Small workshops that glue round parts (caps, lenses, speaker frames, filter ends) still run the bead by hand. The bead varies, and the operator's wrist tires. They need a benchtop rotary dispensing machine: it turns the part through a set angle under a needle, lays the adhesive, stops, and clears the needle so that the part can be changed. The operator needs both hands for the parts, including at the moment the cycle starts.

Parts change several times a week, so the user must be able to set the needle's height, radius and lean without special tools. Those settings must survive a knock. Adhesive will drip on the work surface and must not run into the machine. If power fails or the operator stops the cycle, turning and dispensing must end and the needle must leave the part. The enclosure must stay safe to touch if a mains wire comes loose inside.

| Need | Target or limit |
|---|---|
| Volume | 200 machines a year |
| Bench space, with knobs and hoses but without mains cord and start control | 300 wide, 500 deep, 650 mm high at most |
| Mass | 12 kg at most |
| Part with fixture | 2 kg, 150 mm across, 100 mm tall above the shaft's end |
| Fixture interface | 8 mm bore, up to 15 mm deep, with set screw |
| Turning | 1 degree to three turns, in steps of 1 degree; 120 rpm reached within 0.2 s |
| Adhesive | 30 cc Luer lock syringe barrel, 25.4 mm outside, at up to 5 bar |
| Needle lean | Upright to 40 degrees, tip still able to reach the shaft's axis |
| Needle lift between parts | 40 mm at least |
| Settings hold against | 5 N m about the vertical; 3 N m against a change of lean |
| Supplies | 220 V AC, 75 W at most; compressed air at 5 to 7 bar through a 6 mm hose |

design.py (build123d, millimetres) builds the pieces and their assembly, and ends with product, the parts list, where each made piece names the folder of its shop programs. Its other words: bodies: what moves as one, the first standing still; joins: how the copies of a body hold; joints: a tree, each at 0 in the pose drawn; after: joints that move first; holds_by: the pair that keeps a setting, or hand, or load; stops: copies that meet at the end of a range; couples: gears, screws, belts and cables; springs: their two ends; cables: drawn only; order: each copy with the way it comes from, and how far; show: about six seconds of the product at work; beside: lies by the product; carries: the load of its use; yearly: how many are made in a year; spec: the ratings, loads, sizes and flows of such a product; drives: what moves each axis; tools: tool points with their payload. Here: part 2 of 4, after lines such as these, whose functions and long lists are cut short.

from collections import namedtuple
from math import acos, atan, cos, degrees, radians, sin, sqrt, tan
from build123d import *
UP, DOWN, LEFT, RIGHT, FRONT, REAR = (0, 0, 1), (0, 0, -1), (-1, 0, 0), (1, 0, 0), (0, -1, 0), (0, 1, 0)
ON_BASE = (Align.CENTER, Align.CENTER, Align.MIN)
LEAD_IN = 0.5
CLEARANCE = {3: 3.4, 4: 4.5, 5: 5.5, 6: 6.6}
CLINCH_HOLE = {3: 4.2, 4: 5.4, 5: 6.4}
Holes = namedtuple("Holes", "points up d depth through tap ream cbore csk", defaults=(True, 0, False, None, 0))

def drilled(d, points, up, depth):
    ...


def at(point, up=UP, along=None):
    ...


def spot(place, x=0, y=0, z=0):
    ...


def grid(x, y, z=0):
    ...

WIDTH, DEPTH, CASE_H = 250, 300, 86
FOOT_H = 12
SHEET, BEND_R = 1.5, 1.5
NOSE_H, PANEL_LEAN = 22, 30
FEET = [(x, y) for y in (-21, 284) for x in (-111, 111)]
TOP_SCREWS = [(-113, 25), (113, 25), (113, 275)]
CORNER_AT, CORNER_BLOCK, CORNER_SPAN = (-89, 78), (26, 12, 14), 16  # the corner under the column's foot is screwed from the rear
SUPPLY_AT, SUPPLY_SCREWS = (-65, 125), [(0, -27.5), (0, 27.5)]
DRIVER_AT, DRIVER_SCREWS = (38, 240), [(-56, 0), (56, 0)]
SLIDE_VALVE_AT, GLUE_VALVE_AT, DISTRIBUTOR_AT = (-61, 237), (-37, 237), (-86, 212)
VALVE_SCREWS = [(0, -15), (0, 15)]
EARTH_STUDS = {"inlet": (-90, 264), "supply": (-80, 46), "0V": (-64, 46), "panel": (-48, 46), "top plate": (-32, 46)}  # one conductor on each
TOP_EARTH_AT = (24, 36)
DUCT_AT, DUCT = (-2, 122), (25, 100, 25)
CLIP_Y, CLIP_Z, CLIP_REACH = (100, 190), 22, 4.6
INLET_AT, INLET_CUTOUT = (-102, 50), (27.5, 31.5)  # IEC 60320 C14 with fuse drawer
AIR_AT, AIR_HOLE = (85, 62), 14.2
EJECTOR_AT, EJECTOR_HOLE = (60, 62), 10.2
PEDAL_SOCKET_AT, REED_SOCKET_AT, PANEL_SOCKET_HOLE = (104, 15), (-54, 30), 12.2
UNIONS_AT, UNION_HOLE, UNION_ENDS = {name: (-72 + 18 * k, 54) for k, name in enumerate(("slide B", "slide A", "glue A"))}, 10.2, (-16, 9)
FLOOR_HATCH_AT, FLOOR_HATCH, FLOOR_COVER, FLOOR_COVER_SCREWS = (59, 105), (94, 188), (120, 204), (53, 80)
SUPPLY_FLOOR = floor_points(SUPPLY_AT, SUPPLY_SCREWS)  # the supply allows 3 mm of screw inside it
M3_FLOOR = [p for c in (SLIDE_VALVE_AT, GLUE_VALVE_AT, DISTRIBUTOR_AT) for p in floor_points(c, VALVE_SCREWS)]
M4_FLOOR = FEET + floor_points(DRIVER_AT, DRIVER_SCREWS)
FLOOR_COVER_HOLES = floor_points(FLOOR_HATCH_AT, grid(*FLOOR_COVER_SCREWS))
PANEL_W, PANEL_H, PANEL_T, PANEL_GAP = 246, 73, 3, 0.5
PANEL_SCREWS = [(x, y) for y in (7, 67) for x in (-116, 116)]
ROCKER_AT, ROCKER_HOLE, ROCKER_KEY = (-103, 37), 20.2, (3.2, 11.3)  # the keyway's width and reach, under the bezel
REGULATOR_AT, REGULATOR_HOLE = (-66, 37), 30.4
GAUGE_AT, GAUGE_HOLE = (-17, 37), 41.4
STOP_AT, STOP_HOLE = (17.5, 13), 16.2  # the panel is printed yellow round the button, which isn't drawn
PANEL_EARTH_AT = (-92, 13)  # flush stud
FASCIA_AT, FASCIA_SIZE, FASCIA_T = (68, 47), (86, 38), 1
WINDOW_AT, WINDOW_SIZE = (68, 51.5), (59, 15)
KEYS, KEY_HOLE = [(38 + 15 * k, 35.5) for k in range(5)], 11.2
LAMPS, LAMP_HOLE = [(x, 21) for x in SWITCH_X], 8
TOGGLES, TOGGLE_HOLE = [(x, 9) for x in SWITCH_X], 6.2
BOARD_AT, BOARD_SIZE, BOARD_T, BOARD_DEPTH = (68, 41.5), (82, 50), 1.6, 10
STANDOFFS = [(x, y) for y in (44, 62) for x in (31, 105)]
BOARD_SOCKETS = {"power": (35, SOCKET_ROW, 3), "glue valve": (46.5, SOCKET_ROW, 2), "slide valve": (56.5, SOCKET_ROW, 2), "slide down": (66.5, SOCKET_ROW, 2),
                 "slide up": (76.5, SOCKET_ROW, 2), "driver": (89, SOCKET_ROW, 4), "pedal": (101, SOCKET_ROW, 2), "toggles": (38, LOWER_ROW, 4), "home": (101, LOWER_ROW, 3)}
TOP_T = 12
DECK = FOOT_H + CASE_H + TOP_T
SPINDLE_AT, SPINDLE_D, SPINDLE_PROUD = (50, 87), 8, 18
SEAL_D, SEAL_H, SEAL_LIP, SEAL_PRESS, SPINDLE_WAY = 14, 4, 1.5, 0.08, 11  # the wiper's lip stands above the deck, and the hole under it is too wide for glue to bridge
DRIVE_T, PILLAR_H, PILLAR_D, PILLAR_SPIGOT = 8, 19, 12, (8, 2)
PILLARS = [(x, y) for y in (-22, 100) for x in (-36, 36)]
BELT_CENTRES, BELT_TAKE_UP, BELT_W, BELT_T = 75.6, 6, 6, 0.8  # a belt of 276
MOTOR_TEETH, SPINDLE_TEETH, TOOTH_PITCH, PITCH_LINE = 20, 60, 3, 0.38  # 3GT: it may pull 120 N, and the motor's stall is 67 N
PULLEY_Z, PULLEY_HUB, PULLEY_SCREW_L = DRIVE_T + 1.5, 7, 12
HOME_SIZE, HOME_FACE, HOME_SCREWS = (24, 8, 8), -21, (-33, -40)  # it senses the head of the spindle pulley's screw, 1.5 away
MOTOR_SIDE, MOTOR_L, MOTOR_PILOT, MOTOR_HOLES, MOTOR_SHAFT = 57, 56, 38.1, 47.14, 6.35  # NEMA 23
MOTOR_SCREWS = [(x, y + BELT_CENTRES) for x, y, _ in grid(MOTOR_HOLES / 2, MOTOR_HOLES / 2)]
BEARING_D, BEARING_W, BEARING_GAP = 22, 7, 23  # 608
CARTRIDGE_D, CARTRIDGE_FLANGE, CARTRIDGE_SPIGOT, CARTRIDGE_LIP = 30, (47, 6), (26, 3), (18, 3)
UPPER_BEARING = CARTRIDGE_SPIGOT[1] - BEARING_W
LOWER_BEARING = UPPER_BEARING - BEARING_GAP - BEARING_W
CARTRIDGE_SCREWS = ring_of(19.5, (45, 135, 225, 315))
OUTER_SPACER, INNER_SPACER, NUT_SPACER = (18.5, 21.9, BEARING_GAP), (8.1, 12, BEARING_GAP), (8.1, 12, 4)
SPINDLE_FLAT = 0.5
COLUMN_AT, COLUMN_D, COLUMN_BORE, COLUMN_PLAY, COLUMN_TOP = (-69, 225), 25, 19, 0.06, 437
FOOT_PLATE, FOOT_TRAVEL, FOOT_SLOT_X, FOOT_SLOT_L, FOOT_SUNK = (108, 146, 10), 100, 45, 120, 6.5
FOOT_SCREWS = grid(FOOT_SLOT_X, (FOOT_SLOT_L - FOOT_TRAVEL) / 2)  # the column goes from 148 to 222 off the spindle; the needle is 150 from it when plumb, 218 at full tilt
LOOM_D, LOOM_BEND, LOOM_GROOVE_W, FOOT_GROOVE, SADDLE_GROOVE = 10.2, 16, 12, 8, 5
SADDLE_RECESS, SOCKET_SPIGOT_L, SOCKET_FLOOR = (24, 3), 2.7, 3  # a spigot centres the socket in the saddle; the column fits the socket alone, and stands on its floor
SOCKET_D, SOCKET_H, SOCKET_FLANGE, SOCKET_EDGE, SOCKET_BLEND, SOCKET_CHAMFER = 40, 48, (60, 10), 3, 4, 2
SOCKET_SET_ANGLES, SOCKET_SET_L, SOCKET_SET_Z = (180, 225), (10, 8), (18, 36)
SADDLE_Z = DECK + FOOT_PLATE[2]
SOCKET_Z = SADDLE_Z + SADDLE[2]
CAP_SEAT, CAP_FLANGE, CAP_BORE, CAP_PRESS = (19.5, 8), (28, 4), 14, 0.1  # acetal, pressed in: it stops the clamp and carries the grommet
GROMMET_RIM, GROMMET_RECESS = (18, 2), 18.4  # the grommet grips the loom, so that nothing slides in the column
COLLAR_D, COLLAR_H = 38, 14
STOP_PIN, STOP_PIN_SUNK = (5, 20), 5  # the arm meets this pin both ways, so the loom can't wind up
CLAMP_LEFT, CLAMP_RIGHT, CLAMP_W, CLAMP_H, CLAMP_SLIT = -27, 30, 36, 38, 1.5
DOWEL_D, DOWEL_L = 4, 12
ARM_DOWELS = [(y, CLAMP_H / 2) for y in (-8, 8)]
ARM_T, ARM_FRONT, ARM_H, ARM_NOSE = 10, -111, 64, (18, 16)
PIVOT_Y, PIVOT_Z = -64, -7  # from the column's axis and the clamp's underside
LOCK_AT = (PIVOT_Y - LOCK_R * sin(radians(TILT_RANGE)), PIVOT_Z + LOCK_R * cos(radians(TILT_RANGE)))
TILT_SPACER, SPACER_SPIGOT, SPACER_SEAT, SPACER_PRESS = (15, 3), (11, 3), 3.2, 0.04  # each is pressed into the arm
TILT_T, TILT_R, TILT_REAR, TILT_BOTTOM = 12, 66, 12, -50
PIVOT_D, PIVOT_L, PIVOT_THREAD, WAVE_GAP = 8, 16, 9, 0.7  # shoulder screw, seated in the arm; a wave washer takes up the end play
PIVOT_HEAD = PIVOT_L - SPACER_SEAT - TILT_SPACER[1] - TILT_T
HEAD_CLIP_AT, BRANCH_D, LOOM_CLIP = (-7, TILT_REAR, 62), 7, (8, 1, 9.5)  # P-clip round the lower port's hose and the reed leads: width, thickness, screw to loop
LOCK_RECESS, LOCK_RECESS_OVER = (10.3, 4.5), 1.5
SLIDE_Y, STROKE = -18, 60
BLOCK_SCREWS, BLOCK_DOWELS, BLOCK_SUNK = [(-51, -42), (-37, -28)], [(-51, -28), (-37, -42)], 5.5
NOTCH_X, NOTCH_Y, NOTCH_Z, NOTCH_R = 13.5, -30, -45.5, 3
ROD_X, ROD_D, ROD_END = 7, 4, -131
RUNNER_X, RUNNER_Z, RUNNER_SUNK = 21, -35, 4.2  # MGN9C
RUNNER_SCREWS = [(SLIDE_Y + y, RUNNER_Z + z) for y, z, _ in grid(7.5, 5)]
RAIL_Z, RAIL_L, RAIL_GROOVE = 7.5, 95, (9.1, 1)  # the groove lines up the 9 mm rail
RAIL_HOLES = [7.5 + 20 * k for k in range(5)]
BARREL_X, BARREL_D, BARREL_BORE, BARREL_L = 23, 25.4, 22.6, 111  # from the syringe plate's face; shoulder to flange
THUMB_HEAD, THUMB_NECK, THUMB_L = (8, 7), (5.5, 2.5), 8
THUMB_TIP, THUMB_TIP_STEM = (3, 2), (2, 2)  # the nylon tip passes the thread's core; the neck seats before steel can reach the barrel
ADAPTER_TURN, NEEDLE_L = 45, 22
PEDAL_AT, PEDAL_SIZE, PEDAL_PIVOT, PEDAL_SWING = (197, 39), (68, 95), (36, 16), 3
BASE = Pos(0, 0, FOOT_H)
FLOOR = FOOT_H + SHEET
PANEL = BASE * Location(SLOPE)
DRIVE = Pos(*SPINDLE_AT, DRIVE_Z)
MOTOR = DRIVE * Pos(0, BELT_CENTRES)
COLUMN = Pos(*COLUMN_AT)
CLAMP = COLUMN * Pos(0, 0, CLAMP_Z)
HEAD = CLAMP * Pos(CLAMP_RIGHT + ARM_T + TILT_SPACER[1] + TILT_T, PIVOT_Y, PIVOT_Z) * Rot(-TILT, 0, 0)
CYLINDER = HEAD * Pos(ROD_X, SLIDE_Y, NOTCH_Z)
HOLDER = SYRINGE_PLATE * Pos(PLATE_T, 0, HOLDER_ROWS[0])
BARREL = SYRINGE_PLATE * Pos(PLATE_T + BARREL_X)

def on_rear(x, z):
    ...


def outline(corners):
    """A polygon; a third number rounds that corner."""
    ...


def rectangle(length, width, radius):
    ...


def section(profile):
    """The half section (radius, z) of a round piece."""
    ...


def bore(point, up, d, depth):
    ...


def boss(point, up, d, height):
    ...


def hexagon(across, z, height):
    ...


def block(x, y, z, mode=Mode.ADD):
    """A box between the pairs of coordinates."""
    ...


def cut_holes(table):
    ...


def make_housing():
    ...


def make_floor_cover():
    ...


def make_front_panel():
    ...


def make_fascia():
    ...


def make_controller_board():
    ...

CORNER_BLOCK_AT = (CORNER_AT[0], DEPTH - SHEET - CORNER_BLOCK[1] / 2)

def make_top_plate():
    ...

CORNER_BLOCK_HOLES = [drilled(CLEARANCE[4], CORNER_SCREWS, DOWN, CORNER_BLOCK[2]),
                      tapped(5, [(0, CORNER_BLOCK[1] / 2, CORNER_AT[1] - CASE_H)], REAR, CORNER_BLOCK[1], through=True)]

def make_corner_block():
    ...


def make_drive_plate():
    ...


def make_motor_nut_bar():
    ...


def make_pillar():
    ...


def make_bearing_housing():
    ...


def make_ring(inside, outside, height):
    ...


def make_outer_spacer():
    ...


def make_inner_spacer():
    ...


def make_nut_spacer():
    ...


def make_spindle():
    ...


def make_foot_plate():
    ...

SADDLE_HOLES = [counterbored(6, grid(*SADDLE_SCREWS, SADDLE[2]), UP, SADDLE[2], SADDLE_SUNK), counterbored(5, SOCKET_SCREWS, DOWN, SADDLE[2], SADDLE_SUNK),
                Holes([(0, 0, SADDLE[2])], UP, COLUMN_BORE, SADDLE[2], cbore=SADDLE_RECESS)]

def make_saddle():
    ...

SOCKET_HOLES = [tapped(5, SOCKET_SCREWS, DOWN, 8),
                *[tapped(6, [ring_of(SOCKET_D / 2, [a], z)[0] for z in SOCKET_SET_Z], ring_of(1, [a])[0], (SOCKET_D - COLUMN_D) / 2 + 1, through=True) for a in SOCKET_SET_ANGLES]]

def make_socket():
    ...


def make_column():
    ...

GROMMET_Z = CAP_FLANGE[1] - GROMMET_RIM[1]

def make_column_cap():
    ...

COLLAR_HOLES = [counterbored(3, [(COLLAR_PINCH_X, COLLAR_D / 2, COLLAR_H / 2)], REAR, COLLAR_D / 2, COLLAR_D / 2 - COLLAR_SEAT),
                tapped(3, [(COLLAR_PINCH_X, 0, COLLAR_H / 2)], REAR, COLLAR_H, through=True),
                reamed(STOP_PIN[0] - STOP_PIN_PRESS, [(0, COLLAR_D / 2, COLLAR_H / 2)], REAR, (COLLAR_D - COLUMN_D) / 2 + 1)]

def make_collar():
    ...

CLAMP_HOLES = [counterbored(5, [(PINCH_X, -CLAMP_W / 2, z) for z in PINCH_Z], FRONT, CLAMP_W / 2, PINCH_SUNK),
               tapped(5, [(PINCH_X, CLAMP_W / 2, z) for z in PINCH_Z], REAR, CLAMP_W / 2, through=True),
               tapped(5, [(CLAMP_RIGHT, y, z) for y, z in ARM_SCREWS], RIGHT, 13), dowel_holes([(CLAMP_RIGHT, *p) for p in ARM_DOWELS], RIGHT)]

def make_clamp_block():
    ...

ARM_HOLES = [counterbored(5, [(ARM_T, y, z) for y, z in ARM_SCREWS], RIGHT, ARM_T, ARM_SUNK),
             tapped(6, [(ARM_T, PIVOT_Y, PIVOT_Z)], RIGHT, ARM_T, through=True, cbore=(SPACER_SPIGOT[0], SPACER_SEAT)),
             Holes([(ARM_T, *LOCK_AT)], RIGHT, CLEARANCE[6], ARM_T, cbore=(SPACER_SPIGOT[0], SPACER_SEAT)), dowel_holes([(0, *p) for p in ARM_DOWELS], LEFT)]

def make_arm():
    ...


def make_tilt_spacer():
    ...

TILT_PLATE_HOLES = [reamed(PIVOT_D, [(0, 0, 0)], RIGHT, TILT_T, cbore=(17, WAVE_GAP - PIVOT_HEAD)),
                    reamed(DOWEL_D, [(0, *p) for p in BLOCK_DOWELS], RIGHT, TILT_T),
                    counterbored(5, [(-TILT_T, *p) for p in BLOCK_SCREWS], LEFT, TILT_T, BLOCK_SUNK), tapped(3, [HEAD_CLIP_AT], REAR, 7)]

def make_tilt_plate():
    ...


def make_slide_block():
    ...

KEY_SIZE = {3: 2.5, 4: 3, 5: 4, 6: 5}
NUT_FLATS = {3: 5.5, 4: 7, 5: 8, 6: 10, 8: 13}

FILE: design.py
def make_screw(kind, m, length):
    """Cap, button, countersunk, hexagon or set screw, with its shank toward -z."""
    r, tip = m / 2, 0.12 * m
    head = {"cap": [(r, 0), ({3: 5.5, 4: 7, 5: 8.5, 6: 10}[m] / 2, 0), ({3: 5.5, 4: 7, 5: 8.5, 6: 10}[m] / 2, m, 0.1 * m), (0, m)],
            "button": [(r, 0), (0.95 * m, 0), (0.95 * m, 0.1 * m), (0.75 * m, 0.38 * m), (0.42 * m, 0.55 * m), (0, 0.55 * m)],
            "countersunk": [(r, -0.62 * m), (1.12 * m, 0), (0, 0)], "hexagon": [(r, 0), (0, 0)], "set": [(r, 0), (0, 0)]}[kind]
    with BuildPart() as part:
        revolve(section([(0, -length), (r - tip, -length), (r, tip - length), *head]), Axis.Z)
        if kind == "hexagon":
            hexagon(NUT_FLATS[m], 0, {5: 3.5, 6: 4}[m])
        else:
            with BuildSketch(Plane.XY.offset(head[-1][1])):
                RegularPolygon((KEY_SIZE[m] if kind == "cap" else 0.5 * m if kind == "set" else 0.62 * m) / 2, 6, major_radius=False)
            extrude(amount=-0.4 * m, mode=Mode.SUBTRACT)
    return part.part


def make_nut(d, across, height):
    with BuildPart() as part:
        hexagon(across, 0, height)
        corner, edge = across / sqrt(3), min(0.08 * across, height / 4)
        revolve(section([(d / 2, 0), (across / 2, 0), (corner + 0.1, edge), (corner + 0.1, height - edge), (across / 2, height), (d / 2, height)]), Axis.Z, mode=Mode.INTERSECT)
    return part.part


def make_lock_nut(m, metal, height):
    with BuildPart() as part:
        add(make_nut(m, NUT_FLATS[m], metal))
        revolve(section([(m / 2, metal), (0.47 * NUT_FLATS[m], metal), (0.4 * NUT_FLATS[m], height), (m / 2, height)]), Axis.Z)
    return part.part


def make_round(*profile):
    with BuildPart() as part:
        revolve(section(list(profile)), Axis.Z)
    return part.part


def make_clinch_nut(m):
    body = {4: 7.9, 5: 8.7}[m] / 2
    return make_round((m / 2, -0.9), (CLINCH_HOLE[m] / 2, -0.9), (CLINCH_HOLE[m] / 2, 0), (body, 0), (body, 2), (m / 2, 2))


def make_dowel(d, length):
    end = d / 10
    return make_round((0, 0), (d / 2 - end, 0), (d / 2, end), (d / 2, length - end), (d / 2 - end, length), (0, length))


def make_loom_clip():
    """The screw's hole is on the origin, and the loop lies toward -y with its axis along x."""
    width, wall, reach = LOOM_CLIP
    with BuildPart() as part:
        boss((-width / 2, -reach, BRANCH_D / 2 + wall), RIGHT, BRANCH_D + 2 * wall, width)
        block((-width / 2, width / 2), (-reach, width / 2), (0, 2 * wall))
        bore((width / 2, -reach, BRANCH_D / 2 + wall), RIGHT, BRANCH_D, width)
        bore((0, 0, 0), DOWN, CLEARANCE[3], 2 * wall)
    return part.part


def make_grommet():
    """z = 0 is the column's end; the bore is drawn as the loom widens it."""
    r, waist, rim, end = LOOM_D / 2, CAP_BORE / 2, GROMMET_RIM[0] / 2, -CAP_SEAT[1] - GROMMET_RIM[1]
    return make_round((r, end), (waist, end), (rim, -CAP_SEAT[1] - LEAD_IN), (rim, -CAP_SEAT[1]), (waist, -CAP_SEAT[1]), (waist, GROMMET_Z), (rim, GROMMET_Z),
                      (rim, CAP_FLANGE[1], 1), (r, CAP_FLANGE[1], 1.5))


def make_thumb_screw():
    """z = 0 is the neck's face, and the shank points to -z."""
    neck, head, top = THUMB_NECK[0] / 2, THUMB_HEAD[0] / 2, THUMB_NECK[1] + THUMB_HEAD[1]
    with BuildPart() as part:
        revolve(section([(0, -THUMB_L), (1.6, -THUMB_L), (2, 0.4 - THUMB_L), (2, 0), (neck, 0), (neck, THUMB_NECK[1]), (head, THUMB_NECK[1]), (head, top - 1), (head - 1, top), (0, top)]), Axis.Z)
        with BuildSketch(Plane.XY.offset(top)):
            with PolarLocations(head, 24):
                Rectangle(0.4, 0.4, rotation=45)
        extrude(amount=-THUMB_HEAD[1], mode=Mode.SUBTRACT)
        bore((0, 0, -THUMB_L), DOWN, *THUMB_TIP_STEM)
    return part.part


def make_thumb_screw_tip():
    with BuildPart() as part:
        boss((0, 0, -THUMB_L), DOWN, *THUMB_TIP)
        chamfer(part.edges().group_by(Axis.Z)[0], 0.2)
        boss((0, 0, -THUMB_L), UP, *THUMB_TIP_STEM)
    return part.part


def make_wing_nut():
    with BuildPart() as part:
        revolve(section([(0, 0), (6, 0), (4.8, 7.8), (0, 7.8)]), Axis.Z)
        for side in (-1, 1):
            extrude(Plane.XZ * outline([(4 * side, 2), (9 * side, 4), (16.5 * side, 13, 2.5), (11 * side, 16.5, 2.5), (4 * side, 7.8)]), 1.2, both=True)
        bore((0, 0, 7.8), UP, 6, 7.8)
    return part.part


def make_shoulder_screw():
    with BuildPart() as part:
        r, end = (PIVOT_D - 0.03) / 2, -PIVOT_L - PIVOT_THREAD
        revolve(section([(0, end), (2.4, end), (3, end + 0.6), (3, -PIVOT_L), (r, -PIVOT_L), (r, 0), (6.5, 0), (6.5, 5.5, 0.5), (0, 5.5)]), Axis.Z)
        with BuildSketch(Plane.XY.offset(5.5)):
            RegularPolygon(2, 6, major_radius=False)
        extrude(amount=-3, mode=Mode.SUBTRACT)
    return part.part


# ---- Bought units: spindle drive
def make_stator():
    with BuildPart() as part:
        with BuildSketch():
            RectangleRounded(MOTOR_SIDE, MOTOR_SIDE, 4)
        extrude(amount=-MOTOR_L)
        with BuildSketch(Plane.XY.offset(-5)):
            with Locations(*grid(MOTOR_HOLES / 2 + 5, MOTOR_HOLES / 2 + 5)):
                RectangleRounded(20, 20, 4.5)
        extrude(amount=-MOTOR_L, mode=Mode.SUBTRACT)
        boss((0, 0, 0), UP, MOTOR_PILOT, 1.6)
        block((MOTOR_SIDE / 2, MOTOR_SIDE / 2 + 6), (-8, 8), (-50, -41))  # lead socket
        cut_holes([drilled(5, grid(MOTOR_HOLES / 2, MOTOR_HOLES / 2), UP, 5)])
        bore((0, 0, 1.6), UP, MOTOR_SHAFT + 0.05, MOTOR_L - 1)
        bore((0, 0, -10), UP, 35.4, 36)
    return part.part


def make_rotor():
    r = MOTOR_SHAFT / 2
    with BuildPart() as part:
        revolve(section([(0, -53), (r, -53), (r, -45.9), (17.5, -45.9), (17.5, -10.1), (r, -10.1), (r, 20.5), (r - 0.5, 21), (0, 21)]), Axis.Z)
        block((-5, SPINDLE_FLAT - r), (-5, 5), (6, 21), Mode.SUBTRACT)
    return part.part


def pulley_radius(teeth):
    return teeth * TOOTH_PITCH / radians(360) - PITCH_LINE


def make_pulley(teeth, shaft, hub, flange=0):
    with BuildPart() as part:
        with BuildSketch(Plane.XY.offset(PULLEY_HUB + 1)):
            Circle(pulley_radius(teeth))
            with PolarLocations(pulley_radius(teeth) - 0.3, teeth):
                Circle(0.85, mode=Mode.SUBTRACT)
        extrude(amount=BELT_W + 1)
        boss((0, 0, 0), UP, hub, PULLEY_HUB + 1)
        if flange:
            for z in (PULLEY_HUB, PULLEY_HUB + BELT_W + 2):
                boss((0, 0, z), UP, flange, 1)
        bore((0, 0, 0), DOWN, shaft + 0.02, 16)
        bore((-hub / 2, 0, PULLEY_HUB / 2), LEFT, 4, hub / 2)
    return part.part


def make_home_switch():
    length, width, height = HOME_SIZE
    with BuildPart() as part:
        block((HOME_FACE - length, HOME_FACE), (-width / 2, width / 2), (0, height))
        cut_holes([drilled(3.2, [(x, 0, height) for x in HOME_SCREWS], UP, height)])
    return part.part


def make_spindle_seal():
    """z = 0 is the deck; the closed face slopes away from the shaft."""
    r, way, seat = SPINDLE_D / 2, SPINDLE_WAY / 2, (SEAL_D + SEAL_PRESS) / 2
    return make_round((way, -SEAL_H), (seat - 0.3, -SEAL_H), (seat, LEAD_IN - SEAL_H), (seat, 0), (r + 0.3, SEAL_LIP), (r, SEAL_LIP), (r, SEAL_LIP - 0.8), (way, -1))


def make_belt():
    lean = acos((pulley_radius(SPINDLE_TEETH) - pulley_radius(MOTOR_TEETH)) / BELT_CENTRES)
    with BuildPart() as part:
        with BuildSketch():
            for grow, mode in ((BELT_T, Mode.ADD), (0, Mode.SUBTRACT)):
                big, small = pulley_radius(SPINDLE_TEETH) + grow, pulley_radius(MOTOR_TEETH) + grow
                a, b = (big * sin(lean), big * cos(lean)), (small * sin(lean), BELT_CENTRES + small * cos(lean))
                with BuildLine():
                    ThreePointArc((-a[0], a[1]), (0, -big), a)
                    Line(a, b)
                    ThreePointArc(b, (0, BELT_CENTRES + small), (-b[0], b[1]))
                    Line((-b[0], b[1]), (-a[0], a[1]))
                make_face(mode=mode)
        extrude(amount=BELT_W)
    return part.part


# ---- Bought units: on the floor and the rear wall
SUPPLY_TERMINALS = {name: (-38 + 9.5 * k, -49, 12) for k, name in enumerate(("L", "N", "earth", "0V", "24V"))}
DRIVER_TERMINALS = {"signals": (-32, -32, 22), "0V": (8, -32, 22), "24V": (14, -32, 22), "motor": (36, -32, 22)}


def make_supply():
    with BuildPart() as part:
        block((-48.5, 48.5), (-49.5, 49.5), (0, 30))
        block((-46.5, 48.5), (-49.5, -35), (6, 30), Mode.SUBTRACT)
        block((-44, 6), (-49, -37), (6, 18))
        with Locations((0, 7, 30)):
            with GridLocations(8, 26, 10, 3):
                Box(3, 20, 2, mode=Mode.SUBTRACT)
        for point in SUPPLY_SCREWS:
            bore((*point, 0), DOWN, 3, 4)
    return part.part


def make_terminal_cover():
    with BuildPart() as part:
        block((-45, 7), (-50, -35), (15, 19))
        block((-44, 6), (-49, -37), (15, 18), Mode.SUBTRACT)
    return part.part


def make_driver():
    with BuildPart() as part:
        block((-59, 59), (-27, 38.5), (0, 3))
        block((-50, 50), (-27, 38.5), (0, 34))
        for x in ((-46, -16), (4, 46)):
            block(x, (-37, -27), (10, 22))
        with Locations((0, 8, 34)):
            with GridLocations(8, 0, 11, 1):
                Box(4, 46, 4, mode=Mode.SUBTRACT)
        cut_holes([drilled(4.5, [(*p, 3) for p in DRIVER_SCREWS], UP, 3)])
    return part.part


def make_duct():
    w, l, h = DUCT[0] / 2, DUCT[1] / 2, DUCT[2] - 1
    with BuildPart() as part:
        block((-w, w), (-l, l), (0, h))
        block((1.2 - w, w - 1.2), (-l, l), (1.2, h), Mode.SUBTRACT)
        with Locations((0, 0, 8)):
            with GridLocations(0, 12.5, 1, 7):
                Box(DUCT[0], 5, h, align=ON_BASE, mode=Mode.SUBTRACT)
    return part.part


def make_duct_lid():
    w, l, h = DUCT[0] / 2, DUCT[1] / 2, DUCT[2] - 1
    with BuildPart() as part:
        block((-w - 1, w + 1), (-l, l), (h - 4, h + 1))
        block((-w, w), (-l, l), (h - 4, h), Mode.SUBTRACT)
    return part.part


def make_clip():
    with BuildPart() as part:
        block((0, 1), (-8, 8), (-6, 6))
        boss((CLIP_REACH, -3, 0), REAR, 8, 6)
        bore((CLIP_REACH, 3, 0), REAR, 5.8, 6)
        block((CLIP_REACH, 2 * CLIP_REACH), (-3, 3), (-0.7, 0.7), Mode.SUBTRACT)
    return part.part


VALVE_H, FITTING_H = 20, 13
SLIDE_VALVE_PORTS = {"A": (0, -22), "B": (0, -8), "P": (0, 20), "R": (-6, 6), "S": (6, 6)}
GLUE_VALVE_PORTS = {"A": (0, -22), "R": (0, -7), "P": (0, 8)}
DISTRIBUTOR_PORTS = {"regulator": (0, -24), "slide": (0, -8), "ejector": (0, 8), "in": (0, 24)}


def make_air_block(width, span, ports, coil=0):
    """A valve on its sub-base or a distributor: M5 ports on top, M3 holes below, and a coil at the end toward +y."""
    with BuildPart() as part:
        block((-width / 2, width / 2), span, (0, VALVE_H))
        if coil:
            block((-10, 10), (span[1], span[1] + coil), (1, VALVE_H + 4))
            block((-5, 5), (span[1] + coil - 12, span[1] + coil - 2), (VALVE_H + 4, VALVE_H + 10))
        for point in ports.values():
            bore((*point, VALVE_H), UP, 5, 5)
        for point in VALVE_SCREWS:
            bore((*point, 0), DOWN, 3, 7)
    return part.part


def make_fitting():
    """Straight push-in fitting, M5 to 4 mm tube."""
    with BuildPart() as part:
        revolve(section([(0, -3.5), (2.5, -3.5), (2.5, 0), (4, 0), (4, FITTING_H - 3), (3, FITTING_H - 3), (3, FITTING_H - 1), (4, FITTING_H - 1), (4, FITTING_H), (0, FITTING_H)]), Axis.Z)
        hexagon(8, 0, 4)
        bore((0, 0, FITTING_H), UP, 4, 8)
        bore((0, 0, FITTING_H), UP, 2, FITTING_H + 3.5)
    return part.part


ELBOW_RISE, ELBOW_L = 8, 17


def make_elbow(thread, thread_l, needle=0):
    """Swivel elbow to 4 mm tube, which leaves along x; with a needle it is a throttle."""
    with BuildPart() as part:
        revolve(section([(0, -thread_l), (thread / 2, -thread_l), (thread / 2, 0), (0, 0)]), Axis.Z)
        hexagon(max(8, thread + 1), 0, 3)
        boss((0, 0, 3), UP, 9.6, 10)
        boss((0, 0, ELBOW_RISE), RIGHT, 9, ELBOW_L - 2)
        boss((0, 0, ELBOW_RISE), RIGHT, 7.5, ELBOW_L)
        if needle:
            hexagon(7, 13, 2)
            boss((0, 0, 15), UP, 5, needle)
        bore((ELBOW_L, 0, ELBOW_RISE), RIGHT, 4, 9)
    return part.part


INLET_TABS = {"N": (-7, 3, -22), "L": (7, 3, -22), "earth": (0, 10, -22)}


def make_inlet():
    w, h = INLET_CUTOUT[0] / 2 - 0.1, INLET_CUTOUT[1] / 2 - 0.1
    with BuildPart() as part:
        block((-w - 1.6, w + 1.6), (-h - 1.6, h + 1.6), (0, 2.5))
        block((-w, w), (-h, h), (-16, 0))
        for side in (-1, 1):
            extrude(Plane.XZ * outline([(side * w, -SHEET), (side * (w + 0.6), -SHEET), (side * w, -6)]), 5, both=True)
        extrude(Plane.XY.offset(2.5) * outline([(-12, -3), (12, -3), (12, 8), (7, 13.5), (-7, 13.5), (-12, 8)]), -16, mode=Mode.SUBTRACT)
        block((-11, 11), (-14, -6), (2.5, 3.5))  # fuse drawer
        for x, y, z in INLET_TABS.values():
            block((x - 1, x + 1), (y - 2, y + 2), (z, 0))
    return part.part


def make_bulkhead():
    with BuildPart() as part:
        revolve(section([(0, -20), (5, -20), (5, -16), (7, -16), (7, 0), (6, 0), (6, 10), (0, 10)]), Axis.Z)
        hexagon(17, 0, 5)
        bore((0, 0, 10), UP, 6, 14)  # 6 mm supply tube
        bore((0, 0, -20), DOWN, 4, 20)
    return part.part


def make_union():
    """Bulkhead union with a push-in end for 4 mm tube on each side."""
    inner, outer = UNION_ENDS
    with BuildPart() as part:
        revolve(section([(0, inner), (4, inner), (4, inner + 3), (5, inner + 3), (5, 0), (4, 0), (4, outer), (0, outer)]), Axis.Z)
        hexagon(13, 0, 5)
        bore((0, 0, outer), UP, 4, 11)
        bore((0, 0, inner), DOWN, 4, 11)
        bore((0, 0, outer), UP, 3, outer - inner)
    return part.part


def make_ejector():
    with BuildPart() as part:
        revolve(section([(0, -44), (4, -44), (4, -40), (7, -40), (7, -SHEET), (5, -SHEET), (5, 6), (2, 6), (2, 8), (4, 8), (4, 15), (0, 15)]), Axis.Z)
        boss((0, 0, -32), RIGHT, 8, 12)
        bore((12, 0, -32), RIGHT, 4, 8)
        bore((0, 0, -44), DOWN, 4, 8)
    return part.part


def make_panel_socket():
    with BuildPart() as part:
        revolve(section([(0, -12), (4, -12), (4, -8), (6, -8), (6, 0), (7.5, 0), (7.5, 2), (6, 2), (6, 9), (4.5, 9), (4.5, 2), (0, 2)]), Axis.Z)
    return part.part


REED_PLUG_L = 30


def make_reed_plug():
    # Its coupling nut is drawn as one with it
    with BuildPart() as part:
        revolve(section([(0, 2), (4.4, 2), (4.4, 9), (6, 9), (6, 4), (7.5, 4), (7.5, 12), (6, 12), (6, 22), (4.5, 24), (4.5, REED_PLUG_L), (0, REED_PLUG_L)]), Axis.Z)
        bore((0, 0, REED_PLUG_L), UP, 5.5, 6)  # cord grip
    return part.part


PLUG_OUTLET, PLUG_WAY = Vector(-30, -15, 14), Vector(-0.6, -0.6, -0.5).normalized()


def make_pedal_plug():
    body = outline([(11, -12, 4), (11, 13, 4), (-18, 13, 8), (-35, 7, 7), (-35, -14, 6), (-14, -14)])
    seam = body - offset(body, -0.6)
    with BuildPart() as part:
        extrude(Plane.XY.offset(4) * body, 22)
        fillet(part.edges().group_by(Axis.Z)[-1], 3)
        extrude(Plane.XY.offset(12) * seam, 1, mode=Mode.SUBTRACT)
        bore((0, 0, 4), DOWN, 12.1, 5)
        boss((0, 0, 2), UP, 9, 8)
        boss(PLUG_OUTLET, -PLUG_WAY, 7.5, 10)
    return part.part


# ---- Bought units: on the panel, z = 0 is its face
def make_rocker():
    with BuildPart() as part:
        revolve(section([(0, -16), (10, -16), (10, -6), (10.6, -PANEL_T), (10, -PANEL_T), (10, 0), (12, 0), (12, 1.2), (10.5, 2.5), (0, 2.5)]), Axis.Z)
        with BuildPart(mode=Mode.PRIVATE) as paddle:
            boss((0, 0, 2.5), UP, 17, 5)
            extrude(Plane.YZ * outline([(-9, 2.5), (9, 2.5), (9, 3.2), (0, 4), (-9, 7)]), 9, both=True, mode=Mode.INTERSECT)
        add(paddle.part)
        block((0, ROCKER_KEY[1] - 0.3), (0.1 - ROCKER_KEY[0] / 2, ROCKER_KEY[0] / 2 - 0.1), (-2 * PANEL_T, 0))  # key
        for y in (-5, 5):
            block((-2.4, 2.4), (y - 0.4, y + 0.4), (-23, -16))
    return part.part


REGULATOR_PORTS = {"in": ((-20, 0, -38), LEFT), "out": ((20, 0, -38), RIGHT), "gauge": ((0, 20, -38), REAR)}
R_EIGHTH = 9.7  # R 1/8


def make_regulator():
    with BuildPart() as part:
        revolve(section([(0, -24), (18, -24), (18, -PANEL_T), (15, -PANEL_T), (15, 8), (8, 8), (8, 20), (0, 20)]), Axis.Z)
        with BuildSketch(Plane.XY.offset(-24)):
            RectangleRounded(40, 40, 5)
        extrude(amount=-28)
        for point, up in REGULATOR_PORTS.values():
            bore(point, up, R_EIGHTH, 8)
    return part.part


def make_regulator_knob():
    with BuildPart() as part:
        revolve(section([(8, 8), (14.5, 8), (13.5, 26, 2), (0, 26), (0, 20), (8, 20)]), Axis.Z)
        with BuildSketch(Plane.XY.offset(12)):
            with PolarLocations(14.8, 12):
                Circle(1.6)
        extrude(amount=14, mode=Mode.SUBTRACT)
    return part.part


def make_regulator_nut():
    with BuildPart() as part:
        boss((0, 0, 0), UP, 42, 1.5)
        with BuildSketch():
            RegularPolygon(19, 8, major_radius=False)
        extrude(amount=6)
        bore((0, 0, 6), UP, 30, 6)
    return part.part


def make_gauge():
    with BuildPart() as part:
        revolve(section([(0, -32), (6, -32), (6, -22), (20.5, -22), (20.5, 0), (24, 0), (24, 1.5), (21.5, 4.5), (19.5, 4.5), (19.5, -1), (0, -1)]), Axis.Z)
        bore((0, 0, -32), DOWN, 5, 5)
    return part.part


def make_gauge_dial():
    with BuildPart() as part:
        boss((0, 0, -1), UP, 39, 1)
        with BuildSketch():
            with PolarLocations(16, 21, start_angle=-45, angular_range=270, endpoint=True):
                Rectangle(3.5, 0.6)
        extrude(amount=-0.3, mode=Mode.SUBTRACT)
        bore((0, 0, 0), UP, 1.5, 1)
    return part.part


def make_gauge_pointer():
    with BuildPart() as part:
        extrude(Plane.XY.offset(0.6) * outline([(-6, -1.2), (15, -0.3), (15, 0.3), (-6, 1.2)]), 0.5)
        boss((0, 0, 0), UP, 4, 1.5)
        boss((0, 0, 0), DOWN, 1.5, 1)
    return part.part


def make_stop_button():
    with BuildPart() as part:
        revolve(section([(0, -22), (7, -22), (7, -10), (8, -10), (8, 0), (9.5, 0), (9.5, 3, 1), (7, 3), (7, 10), (15, 10, 1), (15, 20, 3), (0, 20)]), Axis.Z)
        for x in (-3, 3):
            block((x - 1.4, x + 1.4), (-0.3, 0.3), (-28, -22))
    return part.part


def make_toggle():
    with BuildPart() as part:
        block((-6.5, 6.5), (-4, 4), (-13, -PANEL_T))
        block((-5, 5), (-0.4, 0.4), (-18, -13))
        boss((0, 0, -PANEL_T), UP, 6, 5 + PANEL_T)
        with Locations(Pos(0, 0, 4) * Rot(0, 8, 0)):
            Cone(1.3, 1.6, 9.5, align=ON_BASE)
            with Locations((0, 0, 9.5)):
                Sphere(1.65)
    return part.part


def make_display():
    with BuildPart() as part:
        block((-31.4, 31.4), (-9.5, 13.5), (0, 6.3))
        with BuildSketch():
            RectangleRounded(WINDOW_SIZE[0] - 1.2, WINDOW_SIZE[1] - 1.2, 1)
        extrude(amount=BOARD_DEPTH + FASCIA_T - 0.2)
    return part.part


def make_key():
    with BuildPart() as part:
        block((-3, 3), (-3, 3), (0, 3.5))
        revolve(section([(0, 3.5), (1.7, 3.5), (1.7, 7), (5, 7), (5, 13, 1), (0, 13)]), Axis.Z)
    return part.part


def make_board_socket(ways):
    """JST XH header with its keyed plug in it."""
    half = 1.25 * ways + 1.2
    with BuildPart() as part:
        block((-half, half), (-2.9, 2.9), (0, 7))
        block((0.8 - half, half - 0.8), (-2, 2), (7, 10))
    return part.part


# ---- Bought units: slide and syringe
CYLINDER_L, CYLINDER_NOSE, CYLINDER_PORTS, PISTON_Z, PISTON_L = 106, 8.5, (7.5, 99.5), 12.5, 6


def make_cylinder():
    with BuildPart() as part:
        revolve(section([(2.03, -CYLINDER_NOSE), (4, -CYLINDER_NOSE), (4, 0), (6, 0), (6, 13), (5.5, 13), (5.5, CYLINDER_L - 13), (6, CYLINDER_L - 13), (6, CYLINDER_L, 0.8), (0, CYLINDER_L),
                         (0, PISTON_Z + PISTON_L + STROKE), (5, PISTON_Z + PISTON_L + STROKE), (5, PISTON_Z - 0.5), (2.03, PISTON_Z - 0.5)]), Axis.Z)
        for z in CYLINDER_PORTS:
            boss((0, 3, z), REAR, 8, 3)
            bore((0, 6, z), REAR, 5, 3.6)
    return part.part


def make_piston_rod():
    end = ROD_END - NOTCH_Z
    return make_round((0, end), (1.5, end), (ROD_D / 2, end + 0.5), (ROD_D / 2, PISTON_Z), (4.97, PISTON_Z), (4.97, PISTON_Z + PISTON_L), (0, PISTON_Z + PISTON_L))


REED_Z, REED_L = (13, 10 + STROKE), 14  # each closes just before its end of the stroke


def make_reed_switch():
    with BuildPart() as part:
        block((-3, 3), (4, 9), (0, REED_L))
        boss((0, 0, 4), UP, 11.8, 5)
        block((-5.1, 5.1), (-6, 0), (0, REED_L), Mode.SUBTRACT)
        bore((0, 0, REED_L), UP, 11, REED_L)
    return part.part


def make_rail():
    with BuildPart() as part:
        block((-6.5, 0), (-4.5, 4.5), (0, RAIL_L))
        for y in (-4.5, 4.5):
            bore((-4.5, y, RAIL_L), UP, 1.6, RAIL_L)
        cut_holes([Holes([(-6.5, 0, z) for z in RAIL_HOLES], LEFT, 3.5, 6.5, cbore=(6, 3.5))])
    return part.part


def make_runner():
    with BuildPart() as part:
        block((0, 8), (-10, 10), (-14.5, 14.5))
        block((3.45, 8), (-4.55, 4.55), (-14.5, 14.5), Mode.SUBTRACT)
        for y in (-4.55, 4.55):
            boss((5.5, y, -14.5), UP, 1.6, 29)
        for y, z in RUNNER_SCREWS:
            bore((0, y - SLIDE_Y, z - RUNNER_Z), LEFT, 3, 3.3)
    return part.part


def make_barrel():
    r, inside = BARREL_D / 2, BARREL_BORE / 2
    with BuildPart() as part:
        with BuildSketch(Plane.XY.offset(BARREL_L)):
            Ellipse(21, 14.5)
        extrude(amount=-2)
        revolve(section([(0, -7.5), (5.5, -7.5), (5.5, 0), (8, 0), (r, 4.5), (r, BARREL_L), (0, BARREL_L)]), Axis.Z)
        revolve(section([(0, -7.5), (1, -7.5), (1, 1.5), (7, 1.5), (inside, 5.5), (inside, BARREL_L), (0, BARREL_L)]), Axis.Z, mode=Mode.SUBTRACT)
        revolve(section([(2, -7.5), (4, -7.5), (4, -1), (2.2, -1)]), Axis.Z, mode=Mode.SUBTRACT)  # Luer lock, 6 percent taper
    return part.part


def make_adapter():
    with BuildPart() as part:
        extrude(outline([(-26, -8, 3), (0, -17, 14), (26, -8, 3), (26, 8, 3), (0, 17, 14), (-26, 8, 3)]), 5)
        fillet(part.edges().group_by(Axis.Z)[-1], 1.5)
        for side in (-1, 1):  # the ears hook under the barrel's flange
            extrude(Plane.XZ * outline([(side * 21.5, 0), (side * 25.8, 0), (side * 25.8, -9, 2), (side * 17, -9), (side * 17, -2), (side * 21.5, -2)]), 6.5, both=True)
        revolve(section([(0, -12), (10.2, -12), (11.1, -11), (11.1, -8.5), (9.6, -8.5), (9.6, -5.5), (11.1, -5.5), (11.1, 0), (6.5, 0), (6, 15, 2), (3.5, 15), (3.5, 28), (0, 28)]), Axis.Z)
        bore((0, 0, 28), UP, 4, 6)
        bore((0, 0, 28), UP, 2.4, 40)
    return part.part


COUPLER_L = 26
COUPLER = at((52, 130, 483), (-0.9, -0.3, 0))
ADAPTER = BARREL * Pos(0, 0, BARREL_L) * Rot(0, 0, ADAPTER_TURN)


def make_adapter_hose():
    start, way = spot(ADAPTER, z=28), spot(ADAPTER, z=1) - spot(ADAPTER)
    end, onward = spot(COUPLER), spot(COUPLER, z=1) - spot(COUPLER)
    with BuildPart() as part:
        with BuildLine() as path:
            Line(start - 6 * way, start)
            Spline(start, (58, 154, 442), (62, 140, 473), end, tangents=(way, onward))
            Line(end, end + 8 * onward)
        with BuildSketch(Plane(start - 6 * way, z_dir=way)):
            Circle(2)
            Circle(1.25, mode=Mode.SUBTRACT)
        sweep(path=path.line)
    return part.part


def make_coupler():
    half = [(4.5, 0), (4.5, 1.5), (6.5, 1.5), (6.5, 9), (5.5, 10)]
    return make_round((2, 0), *half, *[(r, COUPLER_L - z) for r, z in half[::-1]], (2, COUPLER_L), (2, COUPLER_L - 8), (1.25, COUPLER_L - 8), (1.25, 8), (2, 8))

# ---- Bought unit: pedal
PEDAL_SPRING_Y, PEDAL_SPRING_Z, PEDAL_FEET, PEDAL_OUTLET = -18, (7, 24), grid(23, 34), 10


def make_pedal_base():
    w, l = PEDAL_SIZE[0] / 2 - 2, PEDAL_SIZE[1] / 2 - 4
    with BuildPart() as part:
        extrude(Plane.XY.offset(6) * outline(rectangle(2 * w, 2 * l, 3)), 14)
        extrude(Plane.XY.offset(7) * outline(rectangle(2 * w - 2, 2 * l - 2, 2)), 13, mode=Mode.SUBTRACT)
        for point in PEDAL_FEET:
            with Locations(point):
                Cone(6.5, 8, 6, align=ON_BASE)
        boss((0, PEDAL_SPRING_Y, PEDAL_SPRING_Z[0]), UP, 7.5, 4)
        boss((0, l - 1, PEDAL_OUTLET), REAR, 7.5, 9)
        bore((w, *PEDAL_PIVOT), RIGHT, 3, 2 * w)
    return part.part


def make_treadle():
    w, l = PEDAL_SIZE[0] / 2, PEDAL_SIZE[1] / 2
    with BuildPart() as part:
        extrude(Plane.YZ * outline([(-l, 15), (l, 11), (l, 28, 2), (11, 28), (-l, 25.2, 3)]), w, both=True)
        fillet(part.edges().filter_by(lambda e: abs(abs(e.center().X) - w) < 0.01 and e.center().Z > 16), 1.5)
        extrude(Plane.YZ * outline([(1.2 - l, 10), (l - 1.2, 10), (l - 1.2, 26.8), (11, 26.8), (1.2 - l, 24)]), w - 1.5, both=True, mode=Mode.SUBTRACT)
        block((-6, 6), (l - 3, l), (10, 15), Mode.SUBTRACT)
        extrude(Plane.YZ * outline([(4 - l, 25), (10, 27.5), (10, 28.8), (4 - l, 26.3)]), w - 1.5, both=True)  # rubber tread
        boss((0, PEDAL_SPRING_Y, PEDAL_SPRING_Z[1]), UP, 12, 1.8)
        boss((0, PEDAL_SPRING_Y, PEDAL_SPRING_Z[1]), DOWN, 7.5, 3)
        bore((w, *PEDAL_PIVOT), RIGHT, 3.1, 2 * w)
    return part.part


# ---- Places of the small parts
def on_floor(centre, x=0, y=0, z=0):
    return Pos(centre[0] + x, centre[1] + y, FLOOR + z)


def on_panel(point, z=0):
    return PANEL * Pos(*point, z)


def seats(place, holes):
    """Where the screws bear in a row of holes."""
    return [place * at(p, holes.up) * Pos(0, 0, -holes.cbore[1] if holes.cbore else 0) for p in holes.points]


BOARD_BACK = -BOARD_DEPTH - BOARD_T
REGULATOR = on_panel(REGULATOR_AT)
ELBOWS = {name: REGULATOR * at(point, up, DOWN if name == "gauge" else (0, sin(radians(PANEL_LEAN)), -cos(radians(PANEL_LEAN)))) for name, (point, up) in REGULATOR_PORTS.items()}
SLIDE_VALVE, GLUE_VALVE = on_floor(SLIDE_VALVE_AT) * Rot(0, 0, 180), on_floor(GLUE_VALVE_AT) * Rot(0, 0, 180)  # their working ports face the unions in the rear wall
FITTINGS = {**{f"slide {n}": SLIDE_VALVE * Pos(*SLIDE_VALVE_PORTS[n], VALVE_H) for n in "ABP"},
            **{f"glue {n}": GLUE_VALVE * Pos(*p, VALVE_H) for n, p in GLUE_VALVE_PORTS.items()},
            **{f"air {n}": on_floor(DISTRIBUTOR_AT, *p, VALVE_H) for n, p in DISTRIBUTOR_PORTS.items()},
            "gauge": on_panel(GAUGE_AT) * at((0, 0, -32), DOWN)}
THROTTLES = [CYLINDER * at((0, 6, z), REAR, UP) for z in CYLINDER_PORTS]
SOCKETS = {name: on_panel((x, y), BOARD_BACK) * Rot(180, 0, 0) for name, (x, y, _) in BOARD_SOCKETS.items()}
PLUG, REED_PLUG = on_rear(*PEDAL_SOCKET_AT), on_rear(*REED_SOCKET_AT)
UNIONS = {name: on_rear(*p) for name, p in UNIONS_AT.items()}
UNDER_DECK = Pos(0, 0, DECK - TOP_T)
STUDS = {name: on_floor(p) for name, p in EARTH_STUDS.items()}
PANEL_EARTH, TOP_EARTH = on_panel(PANEL_EARTH_AT, -PANEL_T) * Rot(180, 0, 0), UNDER_DECK * Pos(*TOP_EARTH_AT) * Rot(180, 0, 0)
CAP, HEAD_CLIP = COLUMN * Pos(0, 0, COLUMN_TOP), HEAD * at(HEAD_CLIP_AT, REAR, DOWN)
THUMB = HOLDER * at((BARREL_X + BARREL_D / 2 + THUMB_TIP[1] + THUMB_L, 0, 0), RIGHT)
LOCK = CLAMP * at((CLAMP_RIGHT, *LOCK_AT), LEFT, (0, -0.6, 0.8))
ARM = CLAMP * Pos(CLAMP_RIGHT)
SOCKET = COLUMN * Pos(0, 0, SOCKET_Z)
SOCKET_SETS = [[place * Pos(0, 0, length - (SOCKET_D - COLUMN_D + COLUMN_PLAY) / 2) for place in seats(SOCKET, holes)] for holes, length in zip(SOCKET_HOLES[1:], SOCKET_SET_L)]
COLLAR = CLAMP * Pos(0, 0, -COLLAR_H)

if __name__ == "__main__":
    cap = {(m, n): make_screw("cap", m, n) for m, n in ((3, 6), (3, 8), (3, 16), (4, 10), (4, 12), (4, 20), (4, 35), (5, 12), (5, 16), (5, 25), (6, 12))}
    button = {(m, n): make_screw("button", m, n) for m, n in ((3, 5), (3, 6), (3, 8), (4, 6), (4, 8), (4, 12), (5, 12))}
    sunk = {(m, n): make_screw("countersunk", m, n) for m, n in ((3, 12), (3, 16), (5, 20))}
    grub = {(m, n): make_screw("set", m, n) for m, n in ((4, 5), (6, 8), (6, 10))}
    clinch = {m: make_clinch_nut(m) for m in (4, 5)}
    sockets = {ways: make_board_socket(ways) for ways in (2, 3, 4)}
    m4_nut, m4_washer, toggle_nut = make_nut(4, 7, 3.2), make_ring(4.3, 9, 0.8), make_nut(6, 10, 2)
    foot = make_round((2.1, 0), (10, 0), (8.5, -FOOT_H, 1.5), (4.5, -FOOT_H), (4.5, -6), (2.1, -6))
    pillar, standoff, key, toggle, fitting, tilt_spacer = make_pillar(), make_ring(3, 4.2, BOARD_DEPTH), make_key(), make_toggle(), make_fitting(), make_tilt_spacer()
    inner_ring, outer_ring = make_ring(SPINDLE_D, 12.5, BEARING_W), make_ring(12.6, BEARING_D, BEARING_W)
    lamp = make_round((0, 0), (3.5, 0), (3.5, 11), (2.5, 11), (2.5, 13, 1.9), (0, 13))
    silencer = make_round((0, -3.5), (2.5, -3.5), (2.5, 0), (4, 0), (4, 3), (3, 10), (0, 10))
    m3_washer, clip, nut_bar = make_ring(3.2, 7, 0.5), make_clip(), make_motor_nut_bar()
    union, m10_nut, panel_socket, m12_nut = make_union(), make_nut(10, 13, 3), make_panel_socket(), make_nut(12, 15, 3)
    stud, lugs = make_round((0, 0), (2, 0), (2, 11.5), (1.5, 12), (0, 12)), make_ring(4.3, 9, 1.6)
    dowel = make_dowel(DOWEL_D, DOWEL_L)
    elbow, throttle, reed = make_elbow(R_EIGHTH, 6), make_elbow(5, 3.5, 7), make_reed_switch()
    assembly = Compound(children=[
        BASE * make_housing(),  # Housing-1
        *[on_floor(p) * clinch[4] for p in M4_FLOOR[:4]],  # Clinch nut M4
        *[Pos(*p, FOOT_H) * Rot(180, 0, 0) * clinch[4] for p in M4_FLOOR[4:]],  # Clinch nut M4
        *[on_panel(p, -PANEL_T - SHEET) * Rot(180, 0, 0) * clinch[4] for p in PANEL_SCREWS],  # Clinch nut M4
        *[on_floor(p) * clinch[4] for p in FLOOR_COVER_HOLES],  # Clinch nut M4
        *[BASE * at((*p, CASE_H - SHEET), DOWN) * clinch[5] for p in TOP_SCREWS],  # Clinch nut M5
        *[place * Pos(0, 0, -SHEET) * stud for place in STUDS.values()],  # Earth stud
        PANEL_EARTH * Pos(0, 0, -PANEL_T) * stud,  # Panel earth stud-1
        *[place * lugs for place in (*STUDS.values(), PANEL_EARTH, TOP_EARTH)],  # Earth lugs
        *[place * Pos(0, 0, 1.6) * m4_nut for place in (*STUDS.values(), PANEL_EARTH)],  # Earth nut
        TOP_EARTH * Pos(0, 0, 1.6) * button[4, 8],  # Top earth screw-1
        BASE * Pos(*FLOOR_HATCH_AT, -SHEET) * make_floor_cover(),  # Floor cover-1
        *[BASE * at((*p, -SHEET), DOWN) * button[4, 6] for p in FLOOR_COVER_HOLES],  # Cover screw
        *[BASE * Pos(*p) * foot for p in FEET],  # Rubber foot
        *[BASE * at((*p, -6), DOWN) * button[4, 12] for p in FEET],  # Foot screw
        on_floor(SUPPLY_AT) * make_supply(),  # Power supply-1
        on_floor(SUPPLY_AT) * make_terminal_cover(),  # Terminal cover-1
        on_floor(DRIVER_AT) * make_driver(),  # Stepper driver-1
        *[on_floor(DRIVER_AT, *p, 3) * button[4, 8] for p in DRIVER_SCREWS],  # Driver screw
        SLIDE_VALVE * make_air_block(22, (-30, 28), SLIDE_VALVE_PORTS, 30),  # Slide valve-1
        GLUE_VALVE * make_air_block(18, (-30, 20), GLUE_VALVE_PORTS, 26),  # Dispense valve-1
        on_floor(DISTRIBUTOR_AT) * make_air_block(16, (-32, 32), DISTRIBUTOR_PORTS),  # Air distributor-1
        *[BASE * at((*p, 0), DOWN) * button[3, 6] for p in M3_FLOOR],  # Floor screw
        *[BASE * at((*p, 0), DOWN) * m3_washer for p in SUPPLY_FLOOR],  # Supply washer
        *[BASE * at((*p, -0.5), DOWN) * button[3, 5] for p in SUPPLY_FLOOR],  # Supply screw
        on_floor(DUCT_AT) * make_duct(),  # Wiring duct-1
        on_floor(DUCT_AT) * make_duct_lid(),  # Duct lid-1
        *[Pos(SHEET - WIDTH / 2, y, CLIP_Z) * clip for y in CLIP_Y],  # Mains clip
        *[place * fitting for place in FITTINGS.values()],  # Push-in fitting
        *[SLIDE_VALVE * Pos(*SLIDE_VALVE_PORTS[n], VALVE_H) * silencer for n in "RS"],  # Silencer
        on_rear(*INLET_AT) * make_inlet(),  # Mains inlet-1
        on_rear(*AIR_AT) * make_bulkhead(),  # Air inlet-1
        on_rear(*AIR_AT) * Pos(0, 0, -SHEET - 4) * make_nut(14, 17, 4),  # Air inlet nut-1
        on_rear(*EJECTOR_AT) * make_ejector(),  # Ejector-1
        on_rear(*EJECTOR_AT) * m10_nut,  # Ejector nut-1
        *[place * union for place in UNIONS.values()],  # Hose union
        *[place * at((0, 0, -SHEET), DOWN) * m10_nut for place in UNIONS.values()],  # Hose union nut
        PLUG * panel_socket,  # Pedal socket-1
        PLUG * Pos(0, 0, -SHEET - 3) * m12_nut,  # Pedal socket nut-1
        PLUG * make_pedal_plug(),  # Pedal plug-1
        REED_PLUG * panel_socket,  # Reed socket-1
        REED_PLUG * Pos(0, 0, -SHEET - 3) * m12_nut,  # Reed socket nut-1
        REED_PLUG * make_reed_plug(),  # Reed plug-1
        PANEL * Pos(0, 0, -PANEL_T) * make_front_panel(),  # Front panel-1
        *[on_panel(p) * button[4, 8] for p in PANEL_SCREWS],  # Panel screw
        on_panel(FASCIA_AT) * make_fascia(),  # Fascia-1
        *[on_panel(p) * Rot(180, 0, 0) * standoff for p in STANDOFFS],  # Standoff
        on_panel(BOARD_AT, BOARD_BACK) * make_controller_board(),  # Controller board-1
        *[on_panel(p, BOARD_BACK) * Rot(180, 0, 0) * button[3, 6] for p in STANDOFFS],  # Board screw
        on_panel(WINDOW_AT, -BOARD_DEPTH) * make_display(),  # Display-1
        *[on_panel(p, -BOARD_DEPTH) * key for p in KEYS],  # Key
        *[on_panel(p, -BOARD_DEPTH) * lamp for p in LAMPS],  # Lamp
        *[SOCKETS[n] * sockets[2] for n, s in BOARD_SOCKETS.items() if s[2] == 2],  # Two-way socket
        *[SOCKETS[n] * sockets[3] for n, s in BOARD_SOCKETS.items() if s[2] == 3],  # Three-way socket
        *[SOCKETS[n] * sockets[4] for n, s in BOARD_SOCKETS.items() if s[2] == 4],  # Four-way socket
        *[on_panel(p) * Rot(0, 0, 90) * toggle for p in TOGGLES],  # Toggle switch
        *[on_panel(p) * toggle_nut for p in TOGGLES],  # Toggle nut
        on_panel(ROCKER_AT) * make_rocker(),  # Power switch-1
        on_panel(STOP_AT) * make_stop_button(),  # Stop button-1
        on_panel(STOP_AT, -PANEL_T - 3) * make_nut(16, 19, 3),  # Stop button nut-1
        REGULATOR * make_regulator(),  # Regulator-1
        REGULATOR * make_regulator_knob(),  # Regulator knob-1
        REGULATOR * make_regulator_nut(),  # Regulator nut-1
        *[place * elbow for place in ELBOWS.values()],  # Elbow fitting
        on_panel(GAUGE_AT) * make_gauge(),  # Gauge-1
        on_panel(GAUGE_AT) * make_gauge_dial(),  # Gauge dial-1
        on_panel(GAUGE_AT) * Rot(0, 0, 225) * make_gauge_pointer(),  # Gauge pointer-1
        on_panel(GAUGE_AT, 2.5) * make_round((0, 0), (19.5, 0), (19.5, 1), (0, 1)),  # Gauge glass-1
        on_panel(GAUGE_AT, -PANEL_T - 5) * make_ring(41, 47, 5),  # Gauge ring-1
        UNDER_DECK * make_top_plate(),  # Top plate-1
        *[Pos(*p, DECK) * sunk[5, 20] for p in TOP_SCREWS],  # Top screw
        UNDER_DECK * Pos(*CORNER_BLOCK_AT) * make_corner_block(),  # Corner block-1
        *[place * cap[4, 20] for place in seats(UNDER_DECK * Pos(*CORNER_BLOCK_AT), CORNER_BLOCK_HOLES[0])],  # Corner block screw
        on_rear(*CORNER_AT) * button[5, 12],  # Corner screw-1
        Pos(*SPINDLE_AT, DECK) * make_spindle_seal(),  # Spindle seal-1
        DRIVE * make_drive_plate(),  # Drive plate-1
        *[DRIVE * Pos(*p, DRIVE_T) * pillar for p in PILLARS],  # Pillar
        *[DRIVE * at((*p, 0), DOWN) * cap[4, 35] for p in PILLARS],  # Pillar screw
        DRIVE * make_bearing_housing(),  # Bearing housing-1
        *[DRIVE * at((x, y, -CARTRIDGE_FLANGE[1]), DOWN) * cap[4, 12] for x, y, _ in CARTRIDGE_SCREWS],  # Bearing housing screw
        *[DRIVE * Pos(0, 0, z) * outer_ring for z in (LOWER_BEARING, UPPER_BEARING)],  # Bearing outer ring
        *[DRIVE * Pos(0, 0, z) * inner_ring for z in (LOWER_BEARING, UPPER_BEARING)],  # Bearing inner ring
        DRIVE * Pos(0, 0, LOWER_BEARING + BEARING_W) * make_outer_spacer(),  # Outer spacer-1
        DRIVE * Pos(0, 0, LOWER_BEARING + BEARING_W) * make_inner_spacer(),  # Inner spacer-1
        DRIVE * Pos(0, 0, LOWER_BEARING - NUT_SPACER[2]) * make_nut_spacer(),  # Nut spacer-1
        DRIVE * at((0, 0, LOWER_BEARING - NUT_SPACER[2]), DOWN) * make_lock_nut(8, 6.8, 9.2),  # Spindle nut-1
        DRIVE * make_spindle(),  # Spindle-1
        DRIVE * Pos(0, 0, PULLEY_Z) * make_pulley(SPINDLE_TEETH, SPINDLE_D, 22),  # Spindle pulley-1
        DRIVE * at((SPINDLE_FLAT - SPINDLE_D / 2 - PULLEY_SCREW_L, 0, PULLEY_Z + PULLEY_HUB / 2), LEFT) * cap[4, PULLEY_SCREW_L],  # Spindle pulley screw-1
        DRIVE * Pos(0, 0, DRIVE_T) * make_home_switch(),  # Home switch-1
        *[DRIVE * Pos(x, 0, DRIVE_T + HOME_SIZE[2]) * cap[3, 16] for x in HOME_SCREWS],  # Home switch screw
        MOTOR * make_stator(),  # Motor stator-1
        MOTOR * make_rotor(),  # Motor rotor-1
        MOTOR * Pos(0, 0, PULLEY_Z) * make_pulley(MOTOR_TEETH, MOTOR_SHAFT, 16, 23),  # Motor pulley-1
        MOTOR * at((SPINDLE_FLAT - MOTOR_SHAFT / 2 - 5, 0, PULLEY_Z + PULLEY_HUB / 2), LEFT) * grub[4, 5],  # Motor pulley screw-1
        DRIVE * Pos(0, 0, PULLEY_Z + PULLEY_HUB + 1.5) * make_belt(),  # Belt-1
        *[MOTOR * Pos(side * MOTOR_HOLES / 2, 0, DRIVE_T) * nut_bar for side in (-1, 1)],  # Motor nut bar
        *[DRIVE * at((*p, -5), DOWN) * cap[4, 20] for p in MOTOR_SCREWS],  # Motor screw
        COLUMN * Pos(0, 0, DECK) * make_foot_plate(),  # Foot plate-1
        *[COLUMN * Pos(x, y, SADDLE_Z - FOOT_SUNK) * cap[6, 12] for x, y, _ in FOOT_SCREWS],  # Foot clamp screw
        COLUMN * Pos(0, 0, SADDLE_Z) * make_saddle(),  # Saddle-1
        *[place * cap[6, 12] for place in seats(COLUMN * Pos(0, 0, SADDLE_Z), SADDLE_HOLES[0])],  # Saddle screw
        SOCKET * make_socket(),  # Socket-1
        *[place * cap[5, 12] for place in seats(COLUMN * Pos(0, 0, SADDLE_Z), SADDLE_HOLES[1])],  # Socket screw
        *[place * grub[6, SOCKET_SET_L[0]] for place in SOCKET_SETS[0]],  # Long set screw
        *[place * grub[6, SOCKET_SET_L[1]] for place in SOCKET_SETS[1]],  # Socket set screw
        SOCKET * Pos(0, 0, SOCKET_FLOOR) * make_column(),  # Column-1
        CAP * make_column_cap(),  # Column cap-1
        CAP * make_grommet(),  # Loom grommet-1
        COLLAR * make_collar(),  # Collar-1
        seats(COLLAR, COLLAR_HOLES[0])[0] * cap[3, 16],  # Collar screw-1
        seats(COLLAR, COLLAR_HOLES[2])[0] * Pos(0, 0, -STOP_PIN_SUNK) * make_dowel(*STOP_PIN),  # Swivel stop-1
        CLAMP * make_clamp_block(),  # Clamp block-1
        *[place * cap[5, 25] for place in seats(CLAMP, CLAMP_HOLES[0])],  # Pinch screw
        ARM * make_arm(),  # Arm-1
        *[place * cap[5, 16] for place in seats(ARM, ARM_HOLES[0])],  # Arm screw
        *[ARM * at((ARM_T, *p), RIGHT) * tilt_spacer for p in ((PIVOT_Y, PIVOT_Z), LOCK_AT)],  # Tilt spacer
        HEAD * at((PIVOT_HEAD - WAVE_GAP, 0, 0), RIGHT) * make_ring(8.4, 16, 0.5),  # Pivot washer-1
        HEAD * at((PIVOT_HEAD, 0, 0), RIGHT) * make_shoulder_screw(),  # Pivot screw-1
        ARM * at((ARM_T + TILT_SPACER[1] + TILT_T - LOCK_RECESS[1], *LOCK_AT), RIGHT, (0, 1, 1)) * make_screw("hexagon", 6, 30),  # Lock bolt-1
        LOCK * make_ring(6.4, 12, 1.6),  # Lock washer-1
        LOCK * Pos(0, 0, 1.6) * make_wing_nut(),  # Wing nut-1
        HEAD * make_tilt_plate(),  # Tilt plate-1
        HEAD_CLIP * make_loom_clip(),  # Loom clip-1
        HEAD_CLIP * Pos(0, 0, 2 * LOOM_CLIP[1]) * button[3, 8],  # Loom clip screw-1
        HEAD * make_slide_block(),  # Slide block-1
        *[place * cap[5, 16] for place in seats(HEAD, TILT_PLATE_HOLES[2])],  # Block screw
        *[HEAD * at((-DOWEL_L / 2, *p), RIGHT) * dowel for p in BLOCK_DOWELS],  # Dowel
        *[ARM * at((-DOWEL_L / 2, *p), RIGHT) * dowel for p in ARM_DOWELS],  # Dowel
